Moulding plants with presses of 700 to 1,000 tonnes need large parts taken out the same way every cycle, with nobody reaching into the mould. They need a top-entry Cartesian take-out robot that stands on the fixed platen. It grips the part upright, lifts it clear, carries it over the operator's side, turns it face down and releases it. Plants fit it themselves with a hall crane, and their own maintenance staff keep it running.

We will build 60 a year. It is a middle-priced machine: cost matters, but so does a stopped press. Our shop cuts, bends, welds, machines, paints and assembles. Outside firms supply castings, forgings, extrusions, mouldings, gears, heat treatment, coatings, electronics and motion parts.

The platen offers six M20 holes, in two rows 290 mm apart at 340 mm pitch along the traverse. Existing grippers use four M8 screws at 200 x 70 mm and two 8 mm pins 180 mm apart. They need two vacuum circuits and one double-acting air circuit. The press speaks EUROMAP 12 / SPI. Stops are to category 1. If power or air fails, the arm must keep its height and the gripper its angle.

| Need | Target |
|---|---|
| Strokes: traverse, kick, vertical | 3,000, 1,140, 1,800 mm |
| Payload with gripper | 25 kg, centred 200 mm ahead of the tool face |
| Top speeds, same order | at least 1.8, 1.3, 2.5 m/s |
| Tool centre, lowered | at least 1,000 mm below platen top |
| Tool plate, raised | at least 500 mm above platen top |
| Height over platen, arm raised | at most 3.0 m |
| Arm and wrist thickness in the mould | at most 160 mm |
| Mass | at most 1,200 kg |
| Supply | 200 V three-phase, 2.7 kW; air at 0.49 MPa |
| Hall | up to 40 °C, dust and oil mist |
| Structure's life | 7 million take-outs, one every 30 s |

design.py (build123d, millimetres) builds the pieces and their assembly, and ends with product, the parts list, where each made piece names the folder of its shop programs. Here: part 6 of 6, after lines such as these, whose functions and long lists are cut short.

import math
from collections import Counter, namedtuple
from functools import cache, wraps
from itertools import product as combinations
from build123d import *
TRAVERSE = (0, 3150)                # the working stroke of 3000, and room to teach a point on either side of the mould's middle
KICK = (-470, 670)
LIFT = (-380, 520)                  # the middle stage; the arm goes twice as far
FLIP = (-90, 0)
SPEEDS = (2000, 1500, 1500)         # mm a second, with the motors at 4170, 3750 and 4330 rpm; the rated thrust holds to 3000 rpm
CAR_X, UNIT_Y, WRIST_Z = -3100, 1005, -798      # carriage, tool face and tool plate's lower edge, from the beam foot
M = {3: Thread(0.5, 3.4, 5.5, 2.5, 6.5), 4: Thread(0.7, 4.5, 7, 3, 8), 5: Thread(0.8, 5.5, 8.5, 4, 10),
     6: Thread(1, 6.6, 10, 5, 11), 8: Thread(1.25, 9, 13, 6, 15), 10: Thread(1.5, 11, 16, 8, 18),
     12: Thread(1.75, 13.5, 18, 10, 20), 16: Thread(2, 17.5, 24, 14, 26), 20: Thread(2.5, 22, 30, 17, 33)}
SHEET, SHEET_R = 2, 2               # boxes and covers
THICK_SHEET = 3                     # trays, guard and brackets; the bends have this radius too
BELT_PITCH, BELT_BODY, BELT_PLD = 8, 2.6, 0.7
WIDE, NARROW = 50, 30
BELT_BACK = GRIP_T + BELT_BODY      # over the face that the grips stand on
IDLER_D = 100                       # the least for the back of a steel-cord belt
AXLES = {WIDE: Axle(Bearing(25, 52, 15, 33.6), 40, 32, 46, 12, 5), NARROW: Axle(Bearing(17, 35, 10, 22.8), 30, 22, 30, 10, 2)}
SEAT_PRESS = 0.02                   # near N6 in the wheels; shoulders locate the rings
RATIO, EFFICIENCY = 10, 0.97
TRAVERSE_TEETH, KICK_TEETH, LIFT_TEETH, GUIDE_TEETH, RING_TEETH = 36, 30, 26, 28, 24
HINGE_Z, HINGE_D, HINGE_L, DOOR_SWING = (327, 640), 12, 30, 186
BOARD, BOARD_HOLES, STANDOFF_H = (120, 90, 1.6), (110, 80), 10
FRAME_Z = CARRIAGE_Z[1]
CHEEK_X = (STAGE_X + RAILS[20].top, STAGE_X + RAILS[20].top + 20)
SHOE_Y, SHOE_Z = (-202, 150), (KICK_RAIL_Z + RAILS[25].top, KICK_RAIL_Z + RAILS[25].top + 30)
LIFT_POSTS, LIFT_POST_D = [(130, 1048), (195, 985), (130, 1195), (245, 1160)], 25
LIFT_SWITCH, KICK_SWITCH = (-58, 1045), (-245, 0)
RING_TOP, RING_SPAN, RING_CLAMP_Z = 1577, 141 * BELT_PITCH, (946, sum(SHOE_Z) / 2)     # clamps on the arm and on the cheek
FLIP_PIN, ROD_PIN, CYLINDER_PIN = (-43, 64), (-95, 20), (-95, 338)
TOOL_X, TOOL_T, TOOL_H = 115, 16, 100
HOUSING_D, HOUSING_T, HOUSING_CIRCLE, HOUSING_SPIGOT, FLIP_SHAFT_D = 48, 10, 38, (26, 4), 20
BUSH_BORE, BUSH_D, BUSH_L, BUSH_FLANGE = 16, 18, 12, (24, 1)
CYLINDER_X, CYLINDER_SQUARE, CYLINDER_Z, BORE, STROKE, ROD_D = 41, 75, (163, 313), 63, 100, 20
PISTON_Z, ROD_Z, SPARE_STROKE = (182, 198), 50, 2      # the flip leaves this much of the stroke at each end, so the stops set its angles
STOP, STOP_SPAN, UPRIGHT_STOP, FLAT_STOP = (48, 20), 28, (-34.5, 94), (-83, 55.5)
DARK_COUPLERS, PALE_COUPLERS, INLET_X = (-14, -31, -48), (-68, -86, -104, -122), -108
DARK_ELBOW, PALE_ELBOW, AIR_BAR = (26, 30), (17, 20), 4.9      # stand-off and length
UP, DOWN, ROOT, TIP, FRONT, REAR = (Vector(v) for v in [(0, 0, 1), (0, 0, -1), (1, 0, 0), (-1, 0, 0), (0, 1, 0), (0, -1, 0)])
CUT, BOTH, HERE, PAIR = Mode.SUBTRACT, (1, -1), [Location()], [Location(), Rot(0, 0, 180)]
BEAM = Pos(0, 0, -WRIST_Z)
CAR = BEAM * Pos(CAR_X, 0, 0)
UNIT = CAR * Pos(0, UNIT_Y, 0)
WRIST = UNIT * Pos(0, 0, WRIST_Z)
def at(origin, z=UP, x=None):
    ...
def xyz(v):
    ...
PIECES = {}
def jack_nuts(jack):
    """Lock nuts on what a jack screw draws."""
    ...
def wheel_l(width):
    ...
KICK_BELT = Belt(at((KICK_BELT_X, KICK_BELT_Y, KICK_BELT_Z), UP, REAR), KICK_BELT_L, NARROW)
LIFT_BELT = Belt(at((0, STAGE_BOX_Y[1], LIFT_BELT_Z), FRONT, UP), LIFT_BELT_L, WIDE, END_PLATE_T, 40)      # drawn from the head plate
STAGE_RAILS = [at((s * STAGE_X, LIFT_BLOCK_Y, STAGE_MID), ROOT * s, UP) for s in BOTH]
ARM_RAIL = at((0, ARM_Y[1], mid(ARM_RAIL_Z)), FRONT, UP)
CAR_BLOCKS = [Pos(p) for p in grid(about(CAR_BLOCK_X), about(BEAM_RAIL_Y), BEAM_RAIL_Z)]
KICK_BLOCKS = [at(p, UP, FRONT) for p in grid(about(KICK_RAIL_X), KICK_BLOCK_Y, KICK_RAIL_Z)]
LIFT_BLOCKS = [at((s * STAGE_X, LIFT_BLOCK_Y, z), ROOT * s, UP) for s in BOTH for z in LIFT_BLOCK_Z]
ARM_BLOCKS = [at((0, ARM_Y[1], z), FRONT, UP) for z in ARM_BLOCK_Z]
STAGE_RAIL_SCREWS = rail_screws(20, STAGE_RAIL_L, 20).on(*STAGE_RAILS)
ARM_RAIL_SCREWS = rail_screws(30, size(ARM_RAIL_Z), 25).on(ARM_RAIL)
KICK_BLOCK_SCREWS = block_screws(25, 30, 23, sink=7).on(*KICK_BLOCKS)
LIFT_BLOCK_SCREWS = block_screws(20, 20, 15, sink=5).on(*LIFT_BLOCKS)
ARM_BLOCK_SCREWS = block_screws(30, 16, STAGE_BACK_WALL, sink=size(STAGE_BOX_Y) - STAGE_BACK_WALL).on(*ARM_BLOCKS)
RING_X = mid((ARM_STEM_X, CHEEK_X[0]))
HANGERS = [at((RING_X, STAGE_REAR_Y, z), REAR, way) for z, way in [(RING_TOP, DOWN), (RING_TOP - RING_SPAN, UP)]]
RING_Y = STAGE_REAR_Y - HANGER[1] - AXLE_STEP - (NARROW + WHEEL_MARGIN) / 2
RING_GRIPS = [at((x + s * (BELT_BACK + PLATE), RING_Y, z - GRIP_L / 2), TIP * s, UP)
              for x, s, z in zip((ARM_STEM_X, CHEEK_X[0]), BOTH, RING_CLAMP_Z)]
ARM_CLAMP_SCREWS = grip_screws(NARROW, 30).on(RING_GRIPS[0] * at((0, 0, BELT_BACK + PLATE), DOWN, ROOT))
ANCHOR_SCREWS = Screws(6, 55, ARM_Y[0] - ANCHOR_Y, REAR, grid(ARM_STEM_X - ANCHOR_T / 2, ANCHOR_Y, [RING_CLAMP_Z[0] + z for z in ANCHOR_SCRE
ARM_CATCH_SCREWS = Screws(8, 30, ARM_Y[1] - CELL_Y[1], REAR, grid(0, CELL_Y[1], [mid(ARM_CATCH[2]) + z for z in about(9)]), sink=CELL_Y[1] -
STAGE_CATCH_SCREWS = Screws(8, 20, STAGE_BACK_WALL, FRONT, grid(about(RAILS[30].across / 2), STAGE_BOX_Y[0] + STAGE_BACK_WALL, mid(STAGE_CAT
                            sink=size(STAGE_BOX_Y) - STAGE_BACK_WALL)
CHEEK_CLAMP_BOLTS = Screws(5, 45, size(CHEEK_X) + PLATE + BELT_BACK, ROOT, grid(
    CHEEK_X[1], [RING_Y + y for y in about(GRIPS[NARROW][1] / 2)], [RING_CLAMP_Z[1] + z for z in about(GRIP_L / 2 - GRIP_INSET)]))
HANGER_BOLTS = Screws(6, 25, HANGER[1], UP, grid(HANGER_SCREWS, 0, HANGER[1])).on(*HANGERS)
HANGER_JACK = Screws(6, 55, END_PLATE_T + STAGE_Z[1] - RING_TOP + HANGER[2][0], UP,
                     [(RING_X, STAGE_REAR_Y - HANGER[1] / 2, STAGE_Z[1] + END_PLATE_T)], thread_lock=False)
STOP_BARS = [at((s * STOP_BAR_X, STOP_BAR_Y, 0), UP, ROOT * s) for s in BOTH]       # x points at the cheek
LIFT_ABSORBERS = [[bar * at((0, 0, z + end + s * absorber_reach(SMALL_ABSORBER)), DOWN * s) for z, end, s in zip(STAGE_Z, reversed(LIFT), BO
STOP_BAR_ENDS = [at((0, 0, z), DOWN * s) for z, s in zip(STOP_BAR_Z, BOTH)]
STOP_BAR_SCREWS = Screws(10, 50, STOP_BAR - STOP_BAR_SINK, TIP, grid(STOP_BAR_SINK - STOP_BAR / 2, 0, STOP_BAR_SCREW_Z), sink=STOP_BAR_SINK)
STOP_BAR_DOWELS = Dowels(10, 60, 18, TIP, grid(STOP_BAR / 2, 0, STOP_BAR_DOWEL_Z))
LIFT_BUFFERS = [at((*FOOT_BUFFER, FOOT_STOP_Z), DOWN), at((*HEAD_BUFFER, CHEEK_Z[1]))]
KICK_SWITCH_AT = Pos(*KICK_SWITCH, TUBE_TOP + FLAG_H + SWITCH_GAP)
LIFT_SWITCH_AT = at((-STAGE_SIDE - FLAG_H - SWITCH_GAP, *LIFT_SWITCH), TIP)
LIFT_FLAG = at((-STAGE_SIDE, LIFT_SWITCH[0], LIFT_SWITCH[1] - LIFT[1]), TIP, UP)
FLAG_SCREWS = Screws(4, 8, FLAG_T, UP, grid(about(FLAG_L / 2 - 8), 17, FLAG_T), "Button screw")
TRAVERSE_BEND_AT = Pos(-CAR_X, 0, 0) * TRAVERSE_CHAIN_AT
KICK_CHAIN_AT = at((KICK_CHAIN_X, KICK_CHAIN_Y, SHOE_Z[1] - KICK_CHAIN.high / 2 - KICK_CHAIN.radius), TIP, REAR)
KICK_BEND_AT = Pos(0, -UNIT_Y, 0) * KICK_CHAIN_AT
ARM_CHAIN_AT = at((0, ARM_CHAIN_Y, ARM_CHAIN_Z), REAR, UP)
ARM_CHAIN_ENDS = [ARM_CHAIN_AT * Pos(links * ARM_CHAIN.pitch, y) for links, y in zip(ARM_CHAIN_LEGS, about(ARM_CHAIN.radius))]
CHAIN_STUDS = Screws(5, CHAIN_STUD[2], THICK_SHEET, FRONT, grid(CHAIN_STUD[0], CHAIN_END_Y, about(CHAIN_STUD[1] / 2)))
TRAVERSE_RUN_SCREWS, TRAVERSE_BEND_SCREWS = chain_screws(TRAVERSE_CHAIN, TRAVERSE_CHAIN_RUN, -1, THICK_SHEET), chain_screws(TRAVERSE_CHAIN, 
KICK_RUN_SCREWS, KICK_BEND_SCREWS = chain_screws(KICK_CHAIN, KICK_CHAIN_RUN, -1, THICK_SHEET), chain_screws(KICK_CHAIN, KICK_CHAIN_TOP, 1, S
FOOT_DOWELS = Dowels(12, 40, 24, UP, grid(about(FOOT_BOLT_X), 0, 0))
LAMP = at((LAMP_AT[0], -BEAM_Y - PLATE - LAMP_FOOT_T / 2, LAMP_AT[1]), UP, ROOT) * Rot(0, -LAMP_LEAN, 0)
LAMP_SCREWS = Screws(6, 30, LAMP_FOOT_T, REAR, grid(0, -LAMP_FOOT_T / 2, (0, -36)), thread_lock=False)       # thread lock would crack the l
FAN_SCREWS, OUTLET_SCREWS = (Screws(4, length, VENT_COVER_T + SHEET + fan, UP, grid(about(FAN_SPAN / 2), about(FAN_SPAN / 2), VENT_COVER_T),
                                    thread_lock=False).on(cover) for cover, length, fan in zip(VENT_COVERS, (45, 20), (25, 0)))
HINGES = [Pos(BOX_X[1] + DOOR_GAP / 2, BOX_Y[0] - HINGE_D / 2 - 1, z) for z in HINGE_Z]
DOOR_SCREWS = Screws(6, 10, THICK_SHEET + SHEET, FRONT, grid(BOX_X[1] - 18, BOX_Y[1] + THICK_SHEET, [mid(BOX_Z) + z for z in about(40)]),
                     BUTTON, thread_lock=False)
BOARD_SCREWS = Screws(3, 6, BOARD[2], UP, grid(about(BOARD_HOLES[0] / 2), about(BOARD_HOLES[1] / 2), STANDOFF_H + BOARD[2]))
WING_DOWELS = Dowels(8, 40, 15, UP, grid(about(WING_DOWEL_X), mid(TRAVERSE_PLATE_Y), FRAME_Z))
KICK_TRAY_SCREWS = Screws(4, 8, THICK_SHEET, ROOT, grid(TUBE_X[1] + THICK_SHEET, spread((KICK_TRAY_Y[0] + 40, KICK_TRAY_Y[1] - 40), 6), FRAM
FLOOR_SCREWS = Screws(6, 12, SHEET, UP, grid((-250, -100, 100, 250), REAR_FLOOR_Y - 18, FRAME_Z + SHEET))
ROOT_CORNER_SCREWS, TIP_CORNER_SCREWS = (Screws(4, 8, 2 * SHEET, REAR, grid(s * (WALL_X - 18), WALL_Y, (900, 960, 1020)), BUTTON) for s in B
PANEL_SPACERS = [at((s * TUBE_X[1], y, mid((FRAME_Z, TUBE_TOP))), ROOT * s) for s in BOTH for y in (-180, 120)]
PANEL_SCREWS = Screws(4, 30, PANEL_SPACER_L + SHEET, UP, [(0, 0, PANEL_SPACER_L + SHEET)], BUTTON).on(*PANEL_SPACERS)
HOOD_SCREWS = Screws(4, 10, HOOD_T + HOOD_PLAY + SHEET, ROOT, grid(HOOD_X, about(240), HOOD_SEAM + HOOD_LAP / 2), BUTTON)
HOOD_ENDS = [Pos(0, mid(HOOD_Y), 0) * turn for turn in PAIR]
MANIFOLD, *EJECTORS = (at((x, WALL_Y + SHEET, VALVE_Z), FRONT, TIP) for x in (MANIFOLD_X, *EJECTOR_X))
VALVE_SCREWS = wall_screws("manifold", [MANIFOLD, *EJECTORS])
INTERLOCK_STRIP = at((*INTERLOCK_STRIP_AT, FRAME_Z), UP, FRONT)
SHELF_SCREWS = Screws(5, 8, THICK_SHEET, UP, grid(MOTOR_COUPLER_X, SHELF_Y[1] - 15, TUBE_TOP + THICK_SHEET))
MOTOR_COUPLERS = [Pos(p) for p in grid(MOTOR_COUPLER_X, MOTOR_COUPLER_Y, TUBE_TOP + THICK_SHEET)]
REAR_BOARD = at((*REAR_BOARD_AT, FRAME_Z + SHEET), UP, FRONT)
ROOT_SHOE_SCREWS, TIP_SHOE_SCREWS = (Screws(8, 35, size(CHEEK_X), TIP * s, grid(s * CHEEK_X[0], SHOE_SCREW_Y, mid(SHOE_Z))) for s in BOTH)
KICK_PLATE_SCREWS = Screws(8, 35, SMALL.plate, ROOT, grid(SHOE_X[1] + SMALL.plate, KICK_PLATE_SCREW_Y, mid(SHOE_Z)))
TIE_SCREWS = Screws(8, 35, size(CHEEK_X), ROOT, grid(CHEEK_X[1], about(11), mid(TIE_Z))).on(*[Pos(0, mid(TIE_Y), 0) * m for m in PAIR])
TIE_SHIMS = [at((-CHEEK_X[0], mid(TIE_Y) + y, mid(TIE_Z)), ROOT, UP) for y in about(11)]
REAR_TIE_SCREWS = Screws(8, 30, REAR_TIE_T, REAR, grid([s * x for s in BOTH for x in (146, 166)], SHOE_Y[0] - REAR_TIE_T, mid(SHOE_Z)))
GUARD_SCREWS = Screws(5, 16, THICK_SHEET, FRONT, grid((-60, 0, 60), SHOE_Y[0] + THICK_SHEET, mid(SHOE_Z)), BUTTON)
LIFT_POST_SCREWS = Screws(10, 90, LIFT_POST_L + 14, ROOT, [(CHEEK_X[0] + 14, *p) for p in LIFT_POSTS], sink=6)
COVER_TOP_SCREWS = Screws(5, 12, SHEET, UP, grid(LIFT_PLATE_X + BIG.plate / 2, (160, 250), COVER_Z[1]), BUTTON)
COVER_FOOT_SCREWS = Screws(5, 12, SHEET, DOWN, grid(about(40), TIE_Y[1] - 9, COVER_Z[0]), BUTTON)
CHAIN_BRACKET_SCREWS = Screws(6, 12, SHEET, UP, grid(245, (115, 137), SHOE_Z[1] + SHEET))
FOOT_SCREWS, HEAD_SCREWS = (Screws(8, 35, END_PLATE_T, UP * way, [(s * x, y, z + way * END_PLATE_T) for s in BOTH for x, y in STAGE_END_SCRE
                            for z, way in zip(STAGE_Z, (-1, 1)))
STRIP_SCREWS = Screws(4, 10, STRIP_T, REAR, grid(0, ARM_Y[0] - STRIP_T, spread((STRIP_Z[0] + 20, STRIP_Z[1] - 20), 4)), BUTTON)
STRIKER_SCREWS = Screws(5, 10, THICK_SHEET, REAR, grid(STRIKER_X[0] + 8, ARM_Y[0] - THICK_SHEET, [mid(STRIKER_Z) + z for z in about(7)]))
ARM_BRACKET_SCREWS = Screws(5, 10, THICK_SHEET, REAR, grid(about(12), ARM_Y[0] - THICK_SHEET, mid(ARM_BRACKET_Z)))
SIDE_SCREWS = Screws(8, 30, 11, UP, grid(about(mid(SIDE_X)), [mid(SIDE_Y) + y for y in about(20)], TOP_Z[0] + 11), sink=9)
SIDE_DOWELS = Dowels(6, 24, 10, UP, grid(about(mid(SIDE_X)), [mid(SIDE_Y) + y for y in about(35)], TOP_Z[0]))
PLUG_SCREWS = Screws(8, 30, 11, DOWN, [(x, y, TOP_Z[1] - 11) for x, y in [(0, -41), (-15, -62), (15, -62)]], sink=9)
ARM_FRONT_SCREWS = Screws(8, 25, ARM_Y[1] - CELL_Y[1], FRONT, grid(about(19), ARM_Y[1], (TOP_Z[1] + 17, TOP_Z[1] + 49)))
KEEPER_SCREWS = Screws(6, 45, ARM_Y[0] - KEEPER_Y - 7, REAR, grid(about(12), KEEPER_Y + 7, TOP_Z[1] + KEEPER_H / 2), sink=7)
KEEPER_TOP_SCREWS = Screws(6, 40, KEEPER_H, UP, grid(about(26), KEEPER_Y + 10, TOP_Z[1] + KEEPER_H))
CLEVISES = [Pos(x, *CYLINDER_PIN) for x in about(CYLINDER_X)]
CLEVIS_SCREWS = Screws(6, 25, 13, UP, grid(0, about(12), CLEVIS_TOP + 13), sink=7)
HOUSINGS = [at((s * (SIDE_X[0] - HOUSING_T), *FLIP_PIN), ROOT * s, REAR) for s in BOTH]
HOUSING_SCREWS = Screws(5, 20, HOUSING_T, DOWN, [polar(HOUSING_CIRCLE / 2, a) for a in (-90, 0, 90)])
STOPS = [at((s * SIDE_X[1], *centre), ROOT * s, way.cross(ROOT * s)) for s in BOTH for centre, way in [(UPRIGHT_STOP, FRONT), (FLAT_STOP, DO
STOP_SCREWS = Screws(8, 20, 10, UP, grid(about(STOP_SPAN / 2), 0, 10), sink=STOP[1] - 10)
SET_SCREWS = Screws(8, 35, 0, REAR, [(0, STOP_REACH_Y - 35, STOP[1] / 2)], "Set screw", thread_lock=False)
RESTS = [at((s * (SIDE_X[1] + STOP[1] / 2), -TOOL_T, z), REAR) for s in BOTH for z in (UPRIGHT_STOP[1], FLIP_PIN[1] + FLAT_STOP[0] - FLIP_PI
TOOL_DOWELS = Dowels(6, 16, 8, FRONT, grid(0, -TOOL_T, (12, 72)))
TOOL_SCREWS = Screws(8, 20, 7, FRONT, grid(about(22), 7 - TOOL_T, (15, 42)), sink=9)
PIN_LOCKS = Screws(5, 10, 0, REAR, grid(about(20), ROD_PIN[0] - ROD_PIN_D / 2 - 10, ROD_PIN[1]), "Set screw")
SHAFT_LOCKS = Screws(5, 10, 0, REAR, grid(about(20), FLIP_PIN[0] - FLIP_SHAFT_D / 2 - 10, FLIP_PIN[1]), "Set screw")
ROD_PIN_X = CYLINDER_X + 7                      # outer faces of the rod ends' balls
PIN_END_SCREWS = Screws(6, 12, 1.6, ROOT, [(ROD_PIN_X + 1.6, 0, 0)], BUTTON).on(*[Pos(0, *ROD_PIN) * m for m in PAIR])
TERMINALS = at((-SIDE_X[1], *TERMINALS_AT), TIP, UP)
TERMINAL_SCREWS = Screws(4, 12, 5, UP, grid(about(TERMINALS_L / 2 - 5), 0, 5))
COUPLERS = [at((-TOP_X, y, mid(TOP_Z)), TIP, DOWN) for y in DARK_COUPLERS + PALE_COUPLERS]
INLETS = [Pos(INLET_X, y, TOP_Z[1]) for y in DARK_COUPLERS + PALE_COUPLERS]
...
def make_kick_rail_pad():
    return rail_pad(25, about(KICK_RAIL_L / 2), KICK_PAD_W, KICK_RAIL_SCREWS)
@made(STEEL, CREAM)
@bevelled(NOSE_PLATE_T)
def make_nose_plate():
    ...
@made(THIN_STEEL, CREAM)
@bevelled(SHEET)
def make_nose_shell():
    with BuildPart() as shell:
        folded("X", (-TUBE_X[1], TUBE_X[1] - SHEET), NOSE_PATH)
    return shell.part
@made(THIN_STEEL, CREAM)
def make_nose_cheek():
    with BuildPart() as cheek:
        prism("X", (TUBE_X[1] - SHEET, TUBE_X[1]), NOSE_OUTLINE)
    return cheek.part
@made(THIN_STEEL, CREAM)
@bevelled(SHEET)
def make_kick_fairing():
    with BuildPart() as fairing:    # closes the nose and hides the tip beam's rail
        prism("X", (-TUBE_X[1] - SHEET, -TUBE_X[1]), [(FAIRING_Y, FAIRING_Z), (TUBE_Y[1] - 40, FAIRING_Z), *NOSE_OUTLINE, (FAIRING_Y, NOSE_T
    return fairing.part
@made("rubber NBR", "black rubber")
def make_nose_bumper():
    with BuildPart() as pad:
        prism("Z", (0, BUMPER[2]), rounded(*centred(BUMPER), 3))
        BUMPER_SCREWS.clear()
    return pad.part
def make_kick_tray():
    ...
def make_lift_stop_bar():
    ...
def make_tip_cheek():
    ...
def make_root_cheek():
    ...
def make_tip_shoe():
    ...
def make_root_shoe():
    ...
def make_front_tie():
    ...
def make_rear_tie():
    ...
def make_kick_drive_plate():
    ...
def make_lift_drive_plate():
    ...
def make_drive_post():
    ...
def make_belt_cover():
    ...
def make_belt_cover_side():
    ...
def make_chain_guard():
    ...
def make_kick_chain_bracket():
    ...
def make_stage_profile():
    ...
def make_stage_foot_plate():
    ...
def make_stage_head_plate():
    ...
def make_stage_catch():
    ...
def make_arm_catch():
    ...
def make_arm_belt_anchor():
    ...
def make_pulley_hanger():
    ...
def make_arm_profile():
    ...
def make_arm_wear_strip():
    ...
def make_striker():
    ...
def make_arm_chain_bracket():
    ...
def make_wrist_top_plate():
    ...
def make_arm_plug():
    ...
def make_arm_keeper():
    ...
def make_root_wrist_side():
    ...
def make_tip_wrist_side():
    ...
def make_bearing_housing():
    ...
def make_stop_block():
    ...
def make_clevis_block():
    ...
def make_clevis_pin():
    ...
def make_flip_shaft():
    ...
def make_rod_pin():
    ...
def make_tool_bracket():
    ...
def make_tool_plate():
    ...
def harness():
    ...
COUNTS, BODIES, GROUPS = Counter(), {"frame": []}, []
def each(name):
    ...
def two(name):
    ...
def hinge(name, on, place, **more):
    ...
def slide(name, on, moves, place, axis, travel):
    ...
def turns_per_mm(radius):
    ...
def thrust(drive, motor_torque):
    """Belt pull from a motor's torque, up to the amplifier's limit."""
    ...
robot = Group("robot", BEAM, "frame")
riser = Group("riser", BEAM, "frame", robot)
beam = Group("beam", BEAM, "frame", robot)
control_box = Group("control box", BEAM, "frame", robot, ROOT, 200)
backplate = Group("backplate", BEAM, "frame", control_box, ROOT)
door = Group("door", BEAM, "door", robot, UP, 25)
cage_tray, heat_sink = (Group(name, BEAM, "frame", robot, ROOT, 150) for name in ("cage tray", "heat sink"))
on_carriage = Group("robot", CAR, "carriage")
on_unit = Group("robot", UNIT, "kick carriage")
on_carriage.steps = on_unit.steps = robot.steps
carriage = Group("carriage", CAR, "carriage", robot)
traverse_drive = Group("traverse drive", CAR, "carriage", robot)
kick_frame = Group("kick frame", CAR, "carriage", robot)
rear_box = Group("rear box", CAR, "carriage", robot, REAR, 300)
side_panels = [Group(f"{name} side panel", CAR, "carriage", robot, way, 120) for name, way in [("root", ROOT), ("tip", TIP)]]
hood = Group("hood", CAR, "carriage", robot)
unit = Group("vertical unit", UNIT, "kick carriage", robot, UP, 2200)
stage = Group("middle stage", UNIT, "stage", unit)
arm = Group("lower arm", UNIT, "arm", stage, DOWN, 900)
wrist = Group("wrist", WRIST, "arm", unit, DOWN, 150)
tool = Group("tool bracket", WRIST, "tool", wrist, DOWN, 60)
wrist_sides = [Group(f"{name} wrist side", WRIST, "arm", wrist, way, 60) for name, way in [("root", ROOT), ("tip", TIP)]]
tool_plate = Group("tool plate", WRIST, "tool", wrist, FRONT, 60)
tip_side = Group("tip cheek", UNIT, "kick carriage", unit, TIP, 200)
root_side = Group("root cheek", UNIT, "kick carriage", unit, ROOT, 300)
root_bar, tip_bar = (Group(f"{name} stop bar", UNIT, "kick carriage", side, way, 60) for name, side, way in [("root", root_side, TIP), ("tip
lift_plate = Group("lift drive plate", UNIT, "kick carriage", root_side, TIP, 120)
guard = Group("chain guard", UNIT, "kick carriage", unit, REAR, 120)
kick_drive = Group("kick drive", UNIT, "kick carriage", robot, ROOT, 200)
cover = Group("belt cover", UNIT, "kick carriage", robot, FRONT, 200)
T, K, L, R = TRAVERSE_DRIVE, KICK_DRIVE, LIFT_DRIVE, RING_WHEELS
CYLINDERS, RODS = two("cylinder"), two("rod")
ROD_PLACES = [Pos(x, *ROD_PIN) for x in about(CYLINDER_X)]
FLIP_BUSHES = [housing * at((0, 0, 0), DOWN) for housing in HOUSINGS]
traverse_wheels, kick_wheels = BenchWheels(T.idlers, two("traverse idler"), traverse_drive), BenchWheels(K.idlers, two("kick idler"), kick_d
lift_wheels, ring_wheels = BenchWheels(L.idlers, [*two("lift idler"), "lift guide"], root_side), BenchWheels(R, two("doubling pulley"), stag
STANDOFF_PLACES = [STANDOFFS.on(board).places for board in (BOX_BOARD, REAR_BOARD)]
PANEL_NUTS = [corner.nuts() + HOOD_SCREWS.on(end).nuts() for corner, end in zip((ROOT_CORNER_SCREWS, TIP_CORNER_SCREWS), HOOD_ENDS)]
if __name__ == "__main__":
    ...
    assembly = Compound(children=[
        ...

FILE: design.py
        *on_carriage.put(make_narrow_grip, [KICK_BELT.place]),  # Narrow grip
        *on_carriage.put(make_narrow_drawn_grip, [KICK_BELT.drawn]),  # Narrow drawn grip
        *on_carriage.put(make_kick_belt, [KICK_BELT.place], "threaded"),  # Kick belt
        *on_carriage.put(make_narrow_grip_cap, KICK_BELT.caps),  # Narrow grip cap
        *on_carriage.screw(KICK_BELT.grip_screws),  # Screw M5x30, thread lock
        *on_carriage.put(make_jack_nut, jack_nuts(KICK_BELT.tensioner), travel=20),  # Jack nut
        *on_carriage.put(make_jack_block, [KICK_BELT.jack]),  # Jack block
        *on_carriage.screw(KICK_BELT.jack_screws),  # Screw M6x30, thread lock
        *on_carriage.screw(KICK_BELT.tensioner),  # Screw M6x45
        *on_carriage.put(make_kick_tray, way=ROOT),  # Kick tray
        *on_carriage.screw(KICK_TRAY_SCREWS),  # Button screw M4x8, thread lock
        *on_carriage.put(make_kick_chain_run, [KICK_CHAIN_AT], FRONT),  # Kick chain run
        *on_carriage.screw(KICK_RUN_SCREWS.on(KICK_CHAIN_AT)),  # Button screw M5x16
        # middle stage and lower arm
        *stage.put(make_stage_profile),  # Stage profile
        *stage.put(make_stage_rail, STAGE_RAILS),  # Stage rail
        *stage.screw(STAGE_RAIL_SCREWS),  # Screw M5x20, thread lock
        *stage.put(make_guide_block_20, LIFT_BLOCKS, ROOT, 800, "kick carriage"),  # Guide block 20
        *stage.put(make_guide_block_30, ARM_BLOCKS, DOWN),  # Guide block 30
        *stage.screw(ARM_BLOCK_SCREWS),  # Screw M8x16, thread lock
        *stage.put(make_stage_catch, way=REAR),  # Stage catch
        *stage.screw(STAGE_CATCH_SCREWS),  # Screw M8x20, thread lock
        *arm.put(make_arm_profile),  # Arm profile
        *arm.put(make_arm_rail, [ARM_RAIL]),  # Arm rail
        *arm.screw(ARM_RAIL_SCREWS),  # Screw M8x25, thread lock
        *arm.put(make_arm_wear_strip, way=REAR),  # Arm wear strip
        *arm.screw(STRIP_SCREWS),  # Button screw M4x10, thread lock
        *arm.put(make_arm_belt_anchor, way=REAR),  # Arm belt anchor
        *arm.screw(ANCHOR_SCREWS),  # Screw M6x55, thread lock
        *arm.put(make_arm_chain_bracket, way=REAR),  # Arm chain bracket
        *arm.screw(ARM_BRACKET_SCREWS),  # Screw M5x10, thread lock
        *arm.put(make_arm_chain_end, ARM_CHAIN_ENDS[1:], FRONT, 20),  # Arm chain end
        *arm.put(make_chain_nut, CHAIN_STUDS.on(ARM_CHAIN_ENDS[1]).nuts(), travel=15),  # Chain nut
        *stage.put(make_arm_catch, travel=500, body="arm"),  # Arm catch
        *stage.screw(ARM_CATCH_SCREWS, "arm"),  # Screw M8x30, thread lock
        *stage.put(make_pulley_hanger, HANGERS),  # Pulley hanger
        *stage.screw(HANGER_BOLTS),  # Screw M6x25, thread lock
        *stage.put(make_narrow_axle, R.axles),  # Narrow axle
        *ring_wheels.wheel(make_doubling_pulley, R.wheels),  # Doubling pulley
        *ring_wheels.put(make_narrow_bearing_inner, R.wheels, DOWN),  # Narrow bearing inner
        *ring_wheels.also(make_narrow_bearing_outer, R.wheels),  # Narrow bearing outer
        *ring_wheels.put(make_narrow_bearing_spacer, R.spacers),  # Narrow bearing spacer
        *ring_wheels.put(make_narrow_bearing_inner, R.bearings),  # Narrow bearing inner
        *ring_wheels.also(make_narrow_bearing_outer, R.bearings),  # Narrow bearing outer
        *stage.put(make_axle_washer, R.washers),  # Axle washer
        *stage.screw(R.screws),  # Screw M10x55, thread lock
        *stage.put(make_doubling_belt, [at((RING_X, RING_Y, RING_TOP - RING_SPAN / 2), REAR, UP)], "threaded"),  # Doubling belt
        *stage.put(make_narrow_grip_cap, [RING_GRIPS[0] * Pos(0, 0, BELT_BACK)], ROOT, 60, "arm"),  # Narrow grip cap
        *stage.put(make_narrow_grip, RING_GRIPS[:1], DOWN, 20, "arm"),  # Narrow grip
        *stage.screw(ARM_CLAMP_SCREWS, "arm"),  # Screw M5x30, thread lock
        *stage.put(make_stage_foot_plate, way=FRONT),  # Stage foot plate
        *stage.screw(FOOT_SCREWS),  # Screw M8x35, thread lock
        *stage.put(make_switch_flag, [LIFT_FLAG]),  # Switch flag
        *stage.screw(FLAG_SCREWS.on(LIFT_FLAG)),  # Button screw M4x8, thread lock
        *stage.put(make_wide_grip, [LIFT_BELT.place]),  # Wide grip
        *stage.put(make_wide_drawn_grip, [LIFT_BELT.drawn]),  # Wide drawn grip
        *stage.put(make_lift_belt, [LIFT_BELT.place], "threaded"),  # Lift belt
        *stage.put(make_wide_grip_cap, LIFT_BELT.caps),  # Wide grip cap
        *stage.screw(LIFT_BELT.grip_screws),  # Screw M6x30, thread lock
        *stage.put(make_jack_nut, jack_nuts(LIFT_BELT.tensioner) + jack_nuts(HANGER_JACK), travel=20),  # Jack nut
        *stage.put(make_stage_head_plate),  # Stage head plate
        *stage.screw(HEAD_SCREWS),  # Screw M8x35, thread lock
        *stage.screw(LIFT_BELT.tensioner),  # Screw M6x40
        *stage.screw(HANGER_JACK),  # Screw M6x55
        # wrist
        *wrist.put(make_wrist_top_plate),  # Wrist top plate
        *wrist.put(make_arm_plug),  # Arm plug
        *wrist.screw(PLUG_SCREWS),  # Screw M8x30, thread lock
        *wrist.put(make_clevis_block, CLEVISES, DOWN),  # Clevis block
        *wrist.screw(CLEVIS_SCREWS.on(*CLEVISES)),  # Screw M6x25, thread lock
        *wrist.put(make_cylinder_barrel, CLEVISES, DOWN, body=CYLINDERS),  # Cylinder barrel
        *wrist.also(make_cylinder_rod, CLEVISES, RODS),  # Cylinder rod
        *wrist.put(make_clevis_pin, [at((0, *CYLINDER_PIN), ROOT)], travel=180),  # Clevis pin
        *wrist.put(make_rod_nut, [p * Pos(0, 0, ROD_Z - ROD_PIN[1] - 5) for p in ROD_PLACES], DOWN, 30, RODS),  # Rod nut
        *wrist.put(make_rod_end, ROD_PLACES, DOWN, 40, RODS),  # Rod end
        *wrist.also(make_rod_end_ball, ROD_PLACES, "tool"),  # Rod end ball
        *tool.put(make_tool_bracket),  # Tool bracket
        *tool.put(make_flip_shaft, [at((0, *FLIP_PIN), ROOT)], travel=130),  # Flip shaft
        *tool.screw(SHAFT_LOCKS),  # Set screw M5x10, thread lock
        *wrist.put(make_rod_pin, [at((0, *ROD_PIN), ROOT)], body="tool"),  # Rod pin
        *wrist.put(make_pin_washer, [at((s * ROD_PIN_X, *ROD_PIN), ROOT * s) for s in BOTH], body="tool"),  # Pin washer
        *wrist.screw(PIN_END_SCREWS, "tool"),  # Button screw M6x12, thread lock
        *wrist.screw(PIN_LOCKS, "tool"),  # Set screw M5x10, thread lock
        *wrist_sides[0].put(make_root_wrist_side),  # Root wrist side
        *wrist_sides[0].put(make_bearing_housing, HOUSINGS[:1], DOWN),  # Bearing housing
        *wrist_sides[0].screw(HOUSING_SCREWS.on(HOUSINGS[0])),  # Screw M5x20, thread lock
        *wrist_sides[0].put(make_flip_bush, FLIP_BUSHES[:1], travel=30),  # Flip bush
        *wrist_sides[1].put(make_tip_wrist_side),  # Tip wrist side
        *wrist_sides[1].put(make_bearing_housing, HOUSINGS[1:], DOWN),  # Bearing housing
        *wrist_sides[1].screw(HOUSING_SCREWS.on(HOUSINGS[1])),  # Screw M5x20, thread lock
        *wrist_sides[1].put(make_flip_bush, FLIP_BUSHES[1:], travel=30),  # Flip bush
        *wrist.screw(SIDE_SCREWS),  # Screw M8x30, thread lock
        *wrist.dowel(SIDE_DOWELS),  # Dowel 6x24
        *tool_plate.put(make_tool_plate),  # Tool plate
        *tool_plate.put(make_rest_button, RESTS, travel=20),  # Rest button
        *wrist.screw(TOOL_SCREWS, "tool"),  # Screw M8x20, thread lock
        *wrist.dowel(TOOL_DOWELS, "tool"),  # Dowel 6x16
        *wrist.put(make_stop_block, STOPS),  # Stop block
        *wrist.screw(STOP_SCREWS.on(*STOPS)),  # Screw M8x20, thread lock
        *wrist.screw(SET_SCREWS.on(*STOPS)),  # Set screw M8x35
        *wrist.put(make_stop_nut, [stop * at((0, -STOP[1] / 2, STOP[1] / 2), REAR, UP) for stop in STOPS], travel=18),  # Stop nut
        *wrist.put(make_terminal_strip, [TERMINALS]),  # Terminal strip
        *wrist.screw(TERMINAL_SCREWS.on(TERMINALS)),  # Screw M4x12, thread lock
        *wrist.put(make_sealing_coupler, COUPLERS[:len(DARK_COUPLERS)], travel=20),  # Sealing coupler
        *wrist.put(make_elbow_coupler, COUPLERS[len(DARK_COUPLERS):], travel=20),  # Elbow coupler
        *wrist.put(make_hose_fitting, INLETS, travel=20),  # Hose fitting
        *unit.screw(ARM_FRONT_SCREWS.on(Pos(0, 0, WRIST_Z)), "arm"),  # Screw M8x25, thread lock
        *unit.put(make_arm_keeper, [Pos(0, 0, WRIST_Z)], REAR, body="arm"),  # Arm keeper
        *unit.screw(KEEPER_TOP_SCREWS.on(Pos(0, 0, WRIST_Z)), "arm"),  # Screw M6x40, thread lock
        *unit.screw(KEEPER_SCREWS.on(Pos(0, 0, WRIST_Z)), "arm"),  # Screw M6x45, thread lock
        *unit.put(make_striker, way=REAR, body="arm"),  # Striker
        *unit.screw(STRIKER_SCREWS, "arm"),  # Screw M5x10, thread lock
        # kick carriage and lift drive
        *tip_side.put(make_tip_cheek),  # Tip cheek
        *tip_side.put(make_tip_shoe, way=TIP),  # Tip shoe
        *tip_side.screw(TIP_SHOE_SCREWS),  # Screw M8x35, thread lock
        *tip_bar.put(make_lift_stop_bar, [STOP_BARS[1]]),  # Lift stop bar
        *tip_bar.put(make_lift_absorber, LIFT_ABSORBERS[1], travel=90),  # Lift absorber
        *tip_bar.put(make_lift_absorber_nut, [STOP_BARS[1] * end for end in STOP_BAR_ENDS], travel=55),  # Lift absorber nut
        *tip_side.screw(STOP_BAR_SCREWS.on(STOP_BARS[1])),  # Screw M10x50, thread lock
        *tip_side.dowel(STOP_BAR_DOWELS.on(STOP_BARS[1])),  # Dowel 10x60
        *tip_side.put(make_proximity_switch, [KICK_SWITCH_AT], travel=70),  # Proximity switch
        *tip_side.put(make_safety_switch, [LIFT_SWITCH_AT], travel=70),  # Safety switch
        *tip_side.put(make_switch_nut, [at((*KICK_SWITCH, SHOE_Z[0]), DOWN), at((-CHEEK_X[1], *LIFT_SWITCH), TIP)], travel=45),  # Switch nut
        *root_side.put(make_root_cheek),  # Root cheek
        *root_side.put(make_buffer, LIFT_BUFFERS, travel=25),  # Buffer
        *root_side.put(make_root_shoe, way=ROOT),  # Root shoe
        *root_side.screw(ROOT_SHOE_SCREWS),  # Screw M8x35, thread lock
        *root_bar.put(make_lift_stop_bar, [STOP_BARS[0]]),  # Lift stop bar
        *root_bar.put(make_lift_absorber, LIFT_ABSORBERS[0], travel=90),  # Lift absorber
        *root_bar.put(make_lift_absorber_nut, [STOP_BARS[0] * end for end in STOP_BAR_ENDS], travel=55),  # Lift absorber nut
        *root_side.screw(STOP_BAR_SCREWS.on(STOP_BARS[0])),  # Screw M10x50, thread lock
        *root_side.dowel(STOP_BAR_DOWELS.on(STOP_BARS[0])),  # Dowel 10x60
        *root_side.put(make_drive_post, [at((CHEEK_X[0], *p), TIP) for p in LIFT_POSTS]),  # Drive post
        *lift_plate.put(make_lift_drive_plate),  # Lift drive plate
        *lift_plate.put(make_wide_axle, L.idlers.axles),  # Wide axle
        *lift_plate.put(make_thick_washer, L.spigot_washers, travel=20),  # Thick washer
        *lift_plate.screw(L.spigot_screws),  # Screw M12x25, thread lock
        *root_side.screw(LIFT_POST_SCREWS),  # Screw M10x90, thread lock
        *root_side.put(make_big_reducer, [L.reducer], DOWN, 200),  # Big reducer
        *root_side.also(make_big_reducer_output, [L.reducer], "lift pulley"),  # Big reducer output
        *root_side.also(make_big_reducer_input, [L.reducer], "lift rotor"),  # Big reducer input
        *root_side.screw(L.reducer_screws),  # Screw M8x30, thread lock
        *root_side.put(make_lift_motor, [L.motor], DOWN),  # Lift motor
        *root_side.also(make_lift_rotor, [L.motor], "lift rotor"),  # Lift rotor
        *root_side.screw(L.motor_screws),  # Screw M8x25, thread lock
        *root_side.put(make_big_key, [L.key], ROOT, 20, "lift pulley"),  # Big key
        *root_side.put(make_lift_pulley, [L.pulley], body="lift pulley"),  # Lift pulley
        *root_side.put(make_big_pulley_washer, [L.washer], body="lift pulley"),  # Big pulley washer
        *root_side.screw(L.end_screw, "lift pulley"),  # Screw M12x25, thread lock
        *lift_wheels.wheel(make_wide_idler, L.idlers.wheels[:2]),  # Wide idler
        *lift_wheels.wheel(make_guide_pulley, L.idlers.wheels[2:], first=2),  # Guide pulley
        *lift_wheels.put(make_wide_bearing_inner, L.idlers.wheels, DOWN),  # Wide bearing inner
        *lift_wheels.also(make_wide_bearing_outer, L.idlers.wheels),  # Wide bearing outer
        *lift_wheels.put(make_wide_bearing_spacer, L.idlers.spacers),  # Wide bearing spacer
        *lift_wheels.put(make_wide_bearing_inner, L.idlers.bearings),  # Wide bearing inner
        *lift_wheels.also(make_wide_bearing_outer, L.idlers.bearings),  # Wide bearing outer
        *root_side.put(make_thick_washer, L.idlers.washers),  # Thick washer
        *root_side.screw(L.idlers.screws),  # Screw M12x25, thread lock
        *unit.screw(LIFT_BLOCK_SCREWS),  # Screw M5x20, thread lock
        *unit.put(make_front_tie, way=DOWN),  # Front tie
        *unit.put(make_tie_shim, TIE_SHIMS, TIP, 40),  # Tie shim
        *unit.screw(TIE_SCREWS),  # Screw M8x35, thread lock
        *unit.put(make_lift_belt_bight, [L.place], "threaded"),  # Lift belt bight
        *unit.put(make_narrow_grip_cap, [RING_GRIPS[1] * Pos(0, 0, BELT_BACK)], FRONT, 70),  # Narrow grip cap
        *unit.put(make_narrow_grip, RING_GRIPS[1:], DOWN, 20),  # Narrow grip
        *unit.screw(CHEEK_CLAMP_BOLTS),  # Screw M5x45, thread lock
        *unit.put(make_clamp_nut, CHEEK_CLAMP_BOLTS.nuts(), travel=15),  # Clamp nut
        *unit.put(make_arm_chain, [ARM_CHAIN_AT], "threaded", body="stage"),  # Arm chain
        *guard.put(make_chain_guard),  # Chain guard
        *guard.put(make_arm_chain_end, ARM_CHAIN_ENDS[:1], FRONT, 12),  # Arm chain end
        *guard.put(make_chain_nut, CHAIN_STUDS.on(ARM_CHAIN_ENDS[0]).nuts(), travel=15),  # Chain nut
        *guard.put(make_rear_tie, way=REAR),  # Rear tie
        *guard.screw(GUARD_SCREWS),  # Button screw M5x16, thread lock
        *unit.screw(REAR_TIE_SCREWS),  # Screw M8x30, thread lock
        *on_unit.screw(KICK_BLOCK_SCREWS),  # Screw M6x30, thread lock

        *cover.put(make_belt_cover),  # Belt cover
        *cover.put(make_belt_cover_side, way=TIP),  # Belt cover side
        *on_unit.screw(COVER_TOP_SCREWS),  # Button screw M5x12, thread lock
        *on_unit.screw(COVER_FOOT_SCREWS),  # Button screw M5x12, thread lock
        # kick drive
        *kick_drive.put(make_kick_drive_plate),  # Kick drive plate
        *kick_drive.put(make_small_reducer, [K.reducer], DOWN),  # Small reducer
        *kick_drive.also(make_small_reducer_output, [K.reducer], "kick pulley"),  # Small reducer output
        *kick_drive.also(make_small_reducer_input, [K.reducer], "kick rotor"),  # Small reducer input
        *kick_drive.screw(K.reducer_screws),  # Screw M6x20, thread lock
        *kick_drive.put(make_kick_motor, [K.motor], DOWN),  # Kick motor
        *kick_drive.also(make_kick_rotor, [K.motor], "kick rotor"),  # Kick rotor
        *kick_drive.screw(K.motor_screws),  # Screw M5x25, thread lock
        *kick_drive.put(make_small_key, [K.key], ROOT, 20, "kick pulley"),  # Small key
        *kick_drive.put(make_kick_pulley, [K.pulley], body="kick pulley"),  # Kick pulley
        *kick_drive.put(make_small_pulley_washer, [K.washer], body="kick pulley"),  # Small pulley washer
        *kick_drive.screw(K.end_screw, "kick pulley"),  # Screw M8x20, thread lock
        *kick_drive.put(make_narrow_axle, K.idlers.axles),  # Narrow axle
        *kick_wheels.wheel(make_narrow_idler, K.idlers.wheels),  # Narrow idler
        *kick_wheels.put(make_narrow_bearing_inner, K.idlers.wheels, DOWN),  # Narrow bearing inner
        *kick_wheels.also(make_narrow_bearing_outer, K.idlers.wheels),  # Narrow bearing outer
        *kick_wheels.put(make_narrow_bearing_spacer, K.idlers.spacers),  # Narrow bearing spacer
        *kick_wheels.put(make_narrow_bearing_inner, K.idlers.bearings),  # Narrow bearing inner
        *kick_wheels.also(make_narrow_bearing_outer, K.idlers.bearings),  # Narrow bearing outer
        *kick_drive.put(make_axle_washer, K.idlers.washers),  # Axle washer
        *kick_drive.screw(K.idlers.screws),  # Screw M10x60, thread lock
        *on_unit.screw(KICK_PLATE_SCREWS),  # Screw M8x35, thread lock
        *on_unit.put(make_kick_belt_bight, [K.place], "threaded"),  # Kick belt bight
        *on_unit.put(make_kick_chain_bend, [KICK_BEND_AT], "threaded"),  # Kick chain bend
        *on_unit.put(make_kick_chain_bracket, travel=40),  # Kick chain bracket
        *on_unit.screw(CHAIN_BRACKET_SCREWS),  # Screw M6x12, thread lock
        *on_unit.screw(KICK_BEND_SCREWS.on(KICK_BEND_AT)),  # Button screw M5x16
        # rear box
        *rear_box.put(make_rear_panel),  # Rear panel
        *rear_box.put(make_floor_grommet, [Pos(0, 0, FRAME_Z)], travel=20),  # Floor grommet
        *rear_box.put(make_valve_manifold, [MANIFOLD]),  # Valve manifold
        *rear_box.put(make_vacuum_ejector, EJECTORS),  # Vacuum ejector
        *rear_box.screw(VALVE_SCREWS),  # Button screw M4x12
        *rear_box.put(make_case_nut, VALVE_SCREWS.nuts(), travel=15),  # Case nut
        *rear_box.put(make_standoff, STANDOFF_PLACES[1], travel=20),  # Standoff
        *rear_box.put(make_standoff_nut, [place * at((0, 0, -SHEET), DOWN) for place in STANDOFF_PLACES[1]], travel=15),  # Standoff nut
        *rear_box.put(make_io_board, [REAR_BOARD * Pos(0, 0, STANDOFF_H)]),  # Io board
        *rear_box.screw(BOARD_SCREWS.on(REAR_BOARD)),  # Screw M3x6, thread lock
        *on_carriage.screw(FLOOR_SCREWS),  # Screw M6x12, thread lock
        *on_carriage.put(make_traverse_chain_bend, [TRAVERSE_BEND_AT], "threaded"),  # Traverse chain bend
        *on_carriage.screw(TRAVERSE_BEND_SCREWS.on(TRAVERSE_BEND_AT)),  # Button screw M5x16
        *on_carriage.put(make_terminal_strip, [INTERLOCK_STRIP]),  # Terminal strip
        *on_carriage.screw(TERMINAL_SCREWS.on(INTERLOCK_STRIP)),  # Screw M4x12, thread lock
        *on_carriage.put(make_coupler_shelf),  # Coupler shelf
        *on_carriage.screw(SHELF_SCREWS),  # Screw M5x8, thread lock
        *on_carriage.put(make_motor_coupler, MOTOR_COUPLERS, travel=30),  # Motor coupler
        *on_carriage.put(make_small_gland_nut, [place * at((0, 0, -THICK_SHEET), DOWN, ROOT) for place in MOTOR_COUPLERS], travel=30),  # Small gland nut
        *on_carriage.put(make_panel_spacer, PANEL_SPACERS, travel=30),  # Panel spacer
        *side_panels[0].put(make_root_side_panel),  # Root side panel
        *side_panels[0].put(make_panel_nut, PANEL_NUTS[0], travel=15),  # Panel nut
        *side_panels[1].put(make_tip_side_panel),  # Tip side panel
        *side_panels[1].put(make_panel_nut, PANEL_NUTS[1], travel=15),  # Panel nut
        *on_carriage.screw(PANEL_SCREWS),  # Button screw M4x30, thread lock
        *on_carriage.screw(ROOT_CORNER_SCREWS),  # Button screw M4x8, thread lock
        *on_carriage.screw(TIP_CORNER_SCREWS),  # Button screw M4x8, thread lock
        *hood.put(make_hood),  # Hood
        *hood.put(make_hood_end, HOOD_ENDS, ROOT),  # Hood end
        *hood.put(make_hood_ledge, HOOD_ENDS, TIP),  # Hood ledge
        *on_carriage.screw(HOOD_SCREWS.on(*HOOD_ENDS)),  # Button screw M4x10, thread lock
        *robot.put(make_signal_lamp, [LAMP], REAR),  # Signal lamp
        *robot.screw(LAMP_SCREWS.on(LAMP)),  # Screw M6x30
    ])

    # Fillet welds on the frames; the boxes and covers are TIG welded at their corners, which are then dressed round.
    WELDS = [("Riser column", "Riser base"), ("Riser column", "Riser top"), ("Beam root plate", "Beam foot"), ("Beam belly", "Beam foot"),
             ("Beam belly", "Beam tip plate"), ("Traverse rail pad", "Beam deck"), ("Box pad", "Beam rear side"), ("Traverse stop post", "Beam deck"),
             *combinations(["Beam foot", "Beam root plate", "Beam belly", "Beam tip plate", "Root diaphragm", "Deep diaphragm",
                            "Shallow diaphragm", "Tip diaphragm", "Beam deck"], ["Beam rear side", "Beam front side"]),
             *combinations(["Cross tube", "Nose plate"], ["Root kick beam", "Tip kick beam"]),
             ("Root beam cap", "Root kick beam"), ("Tip beam cap", "Tip kick beam"), ("Kick belt pad", "Root kick beam"), ("Kick stop post", "Tip kick beam"),
             ("Nose shell", "Nose plate"), ("Nose cheek", "Nose shell"), ("Nose cheek", "Nose plate"), ("Kick fairing", "Nose shell"), ("Kick fairing", "Tip kick beam"),
             ("Box rear wall", "Box shell"), ("Box front wall", "Box shell"), ("Hinge pin", "Box rear wall"),
             ("Door rear wall", "Door shell"), ("Door front wall", "Door shell"), ("Door strap", "Door front wall"), ("Hinge socket", "Door rear wall"),
             ("Hood end", "Hood"), ("Belt cover side", "Belt cover")]
    ROOT_BEAM, TIP_BEAM = "Root kick beam-1", "Tip kick beam-1"
    WELDED_TO = {"Lifting pad": ["Beam deck-1"] * 2 + [TIP_BEAM] * 2 + ["Kick fairing-1"], "Frame lug": [ROOT_BEAM] * 2 + [TIP_BEAM] * 2,
                 "Kick rail pad": [TIP_BEAM, ROOT_BEAM], "Sealing flange": ["Box shell-1", "Door shell-1"], "Hood ledge": each("Hood end")}
    # Self-clinching nuts and studs are pressed into their sheets; dowels, bushes and rest buttons into reamed or bored holes.
    PRESSED_INTO = {"Door nut": ["Box front wall-1"] * 2, "Earth stud": ["Box shell-1", "Backplate-1", "Door rear wall-1"],
                    "Panel nut": [f"{side} side panel-1" for side, nuts in zip(("Root", "Tip"), PANEL_NUTS) for _ in nuts],
                    FOOT_DOWELS.name: ["Riser top-1"] * 2, WING_DOWELS.name: ["Carriage plate-1"] * 4, TOOL_DOWELS.name: ["Tool bracket-1"] * 2,
                    SIDE_DOWELS.name: ["Tip wrist side-1"] * 2 + ["Root wrist side-1"] * 2, "Flip bush": each("Bearing housing"), "Rest button": ["Tool plate-1"] * 4,
                    STOP_BAR_DOWELS.name: ["Tip cheek-1"] * 2 + ["Root cheek-1"] * 2}
    SNAPPED_INTO = {"Grommet": ["Beam front side-1"], "Open grommet": ["Backplate-1", ROOT_BEAM, ROOT_BEAM], "Cap grommet": ["Root beam cap-1"], "Floor grommet": ["Rear panel-1"]}
    WHEELS = {body: next(copy for copy in copies if "bearing" not in copy) for body, copies in BODIES.items() if any(word in body for word in ("idler", "guide", "doubling"))}
    # axis, drive, its frame and body, reducer
    AXES = [("traverse", T, CAR, "carriage", "Big reducer {}-1"), ("kick", K, UNIT, "kick carriage", "Small reducer {}-1"),
            ("lift", L, UNIT, "kick carriage", "Big reducer {}-2")]
    RING_RATIO = turns_per_mm(RING_TEETH * BELT_PITCH / math.tau)
    FLIP_TORQUE = round(2 * AIR_BAR / 10 * math.pi / 4 * (BORE ** 2 - ROD_D ** 2) * (FLIP_PIN[1] - ROD_PIN[1]) / 1000)
    DOOR_SCREWS_OUT = 360 * (DOOR_SCREWS.length + 2) / M[DOOR_SCREWS.d].pitch
    next(step for step in robot.steps if step["put"] == ["@door"]).update(path=[[0, 0, 24], [150, 0, 0]])

    product = {
        "name": "Cartesian take-out robot for an injection moulding press, three servo axes",
        "yearly": 60,
        "part_of": "injection moulding press",
        "stands": False,
        "mounted": ["Riser base-1"],

        "pieces": PIECES,
        "bodies": BODIES,
        "joins": [[a, b, "weld"] for first, second in WELDS for a, b in combinations(each(first), each(second))]
        + [[a, b, join] for join, table in [("weld", WELDED_TO), ("press", PRESSED_INTO), ("snap", SNAPPED_INTO)]
           for name, hosts in table.items() for a, b in zip(each(name), hosts)]
        + [[copy, wheel, "press"] for body, wheel in WHEELS.items() for copy in BODIES[body] if copy != wheel]
        + [["Door gasket-1", "Sealing flange-1", "glue"]]
        + [[f"{axis.capitalize()} rotor-1", reducer.format("input"), "clamp"] for axis, _, _, _, reducer in AXES],
        "joints": [
            slide("traverse", "frame", "carriage", CAR * CAR_BLOCKS[0], ROOT, TRAVERSE),
            slide("kick", "carriage", "kick carriage", UNIT * KICK_BLOCKS[0], FRONT, KICK),
            slide("lift", "kick carriage", "stage", UNIT * LIFT_BLOCKS[0], UP, LIFT),
            slide("telescope", "stage", "arm", UNIT * ARM_BLOCKS[0], UP, LIFT),
            {**hinge("tool", "arm", WRIST * at((0, *FLIP_PIN), ROOT), range=list(FLIP)), "name": "flip"},
            # The cylinders' range covers the swing that the flip gives them; the clevises allow more
            *[hinge(name, "arm", WRIST * at(place.position, ROOT), range=[-4, 3]) for name, place in zip(CYLINDERS, CLEVISES)],
            *[slide(name, on, name, WRIST * place, UP, (-SPARE_STROKE, STROKE - SPARE_STROKE)) for name, on, place in zip(RODS, CYLINDERS, CLEVISES)],
            *[hinge(name, "frame", BEAM * place, type="screw", pitch=M[DOOR_SCREWS.d].pitch, range=[0, DOOR_SCREWS_OUT], comes_out=True)
              for name, place in zip(two("door screw"), DOOR_SCREWS.places)],
            hinge("door", "frame", BEAM * HINGES[0], range=[-DOOR_SWING, 0], lifts_off=True, after=dict.fromkeys(two("door screw"), DOOR_SCREWS_OUT)),
            *[hinge(name, "stage", UNIT * place) for name, place in zip(two("doubling pulley"), R.wheels)],
            *[hinge(f"{axis} {name}", body, frame * place) for axis, drive, frame, body, _ in AXES
              for name, place in zip(["pulley", "rotor", *two("idler"), "guide"], [drive.pulley, drive.motor, *drive.idlers.wheels])]],
        "loops": [{"between": [name, "tool"], "at": xyz((WRIST * place).position), "axis": xyz(ROOT)} for name, place in zip(RODS, ROD_PLACES)],
        "stops": [{"joint": "flip", "at": FLIP[1], "between": ["Rest button-1", "Set screw M8x35-1"]},
                  {"joint": "flip", "at": FLIP[0], "between": ["Rest button-2", "Set screw M8x35-2"]}],
        "couples": [
            *[{"follows": f"{axis} pulley", "drive": axis, "ratio": -turns_per_mm(drive.teeth * BELT_PITCH / math.tau),
               "between": [f"{axis.capitalize()} pulley-1", f"{axis.capitalize()} belt-1"], "belt": f"{axis.capitalize()} belt bight-1"}
              for axis, drive, *_ in AXES],
            *[{"follows": f"{axis} rotor", "drive": f"{axis} pulley", "ratio": RATIO, "between": [reducer.format("input"), reducer.format("output")], "unit": True}
              for axis, _, _, _, reducer in AXES],
            {"follows": "lift guide", "drive": "lift pulley", "ratio": round(LIFT_TEETH / GUIDE_TEETH, 5), "between": ["Guide pulley-1", "Lift pulley-1"], "belt": "Lift belt bight-1"},
            *[{"follows": name, "drive": "lift", "ratio": turns_per_mm(IDLER_D / 2), "between": [WHEELS[name], "Lift belt-1"], "friction": True}
              for name in two("lift idler")],
            {"follows": "doubling pulley 1", "drive": "lift", "ratio": -RING_RATIO, "between": ["Doubling pulley-1", "Narrow grip-3"], "belt": "Doubling belt-1"},
            {"follows": "doubling pulley 2", "drive": "doubling pulley 1", "between": ["Doubling pulley-2", "Doubling pulley-1"], "belt": "Doubling belt-1"},
            {"follows": "telescope", "drive": "doubling pulley 1", "ratio": -1 / RING_RATIO, "between": ["Narrow grip-2", "Doubling pulley-1"], "belt": "Doubling belt-1"}],
        "drives": [
            *[{"joint": axis, "by": [f"{axis.capitalize()} motor-1", f"{axis.capitalize()} rotor-1"], "rated": thrust(drive, motor.torque),
               "peak": thrust(drive, 3 * motor.torque), "speed": speed, "brake": bool(motor.brake)}
              for (axis, drive, *_), motor, speed in zip(AXES, (TRAVERSE_MOTOR, KICK_MOTOR, LIFT_MOTOR), SPEEDS)],
            {"joint": "flip", "by": ["Cylinder barrel-1", "Cylinder rod-1"], "rated": FLIP_TORQUE, "peak": FLIP_TORQUE, "speed": 90}],
        "tools": [{"on": "Tool plate-1", "at": xyz((WRIST * Pos(0, 0, TOOL_H / 2)).position), "payload_kg": 25}],
        "tolerances": {
            **{name: {"features": [{"at": [(bearing.outside - SEAT_PRESS) / 2, 0, z], "size": "JS6"} for z in (bearing.width / 2, wheel_l(width) - bearing.width / 2)]}
               for name, width in [("Wide idler", WIDE), ("Narrow idler", NARROW)] for bearing in [AXLES[width].bearing]},
            "Bearing housing": {"features": [{"at": [BUSH_D / 2, 0, HOUSING_T / 2], "size": "H7"}]},
            # The dowel holes are reamed through both pieces once these are aligned and screwed together.
            "together": [["Riser top", "Beam foot"], ["Carriage plate", "Traverse drive plate"], ["Carriage plate", "Frame lug"],
                         ["Wrist top plate", "Root wrist side"], ["Wrist top plate", "Tip wrist side"], ["Tool bracket", "Tool plate"],
                         ["Root cheek", "Lift stop bar"], ["Tip cheek", "Lift stop bar"]]},
        "cables": harness(),
        "order": [{"group": group.name, "steps": group.steps} for group in reversed(GROUPS)] + robot.steps,
        "show": [{"move": {"lift": LIFT[1]}, "seconds": 0.6}, {"move": {"traverse": TRAVERSE[1]}, "seconds": 1.7},
                 {"move": {"lift": 0}, "seconds": 0.5}, {"move": {"kick": 300}, "seconds": 0.4}, {"move": {"kick": -300}, "seconds": 0.6},
                 {"move": {"lift": LIFT[1]}, "seconds": 0.5}, {"move": {"traverse": 0, "kick": 0, "flip": FLIP[0]}, "seconds": 1.7},
                 {"move": {"lift": 0}, "seconds": 0.6}, {"move": {"flip": 0}, "seconds": 0.8}],
        "spec": {"grams": 900000, "volts": 200, "watts": 2700,
                 "flows": [{"of": "air", "bar": AIR_BAR, "bore": 2.5, "in": xyz((WRIST * INLETS[len(DARK_COUPLERS)] * Pos(0, 0, 20)).position),
                            "out": xyz((WRIST * COUPLERS[len(DARK_COUPLERS)] * Pos(PALE_ELBOW[1] - 3, 0, PALE_ELBOW[0])).position)}]},
    }
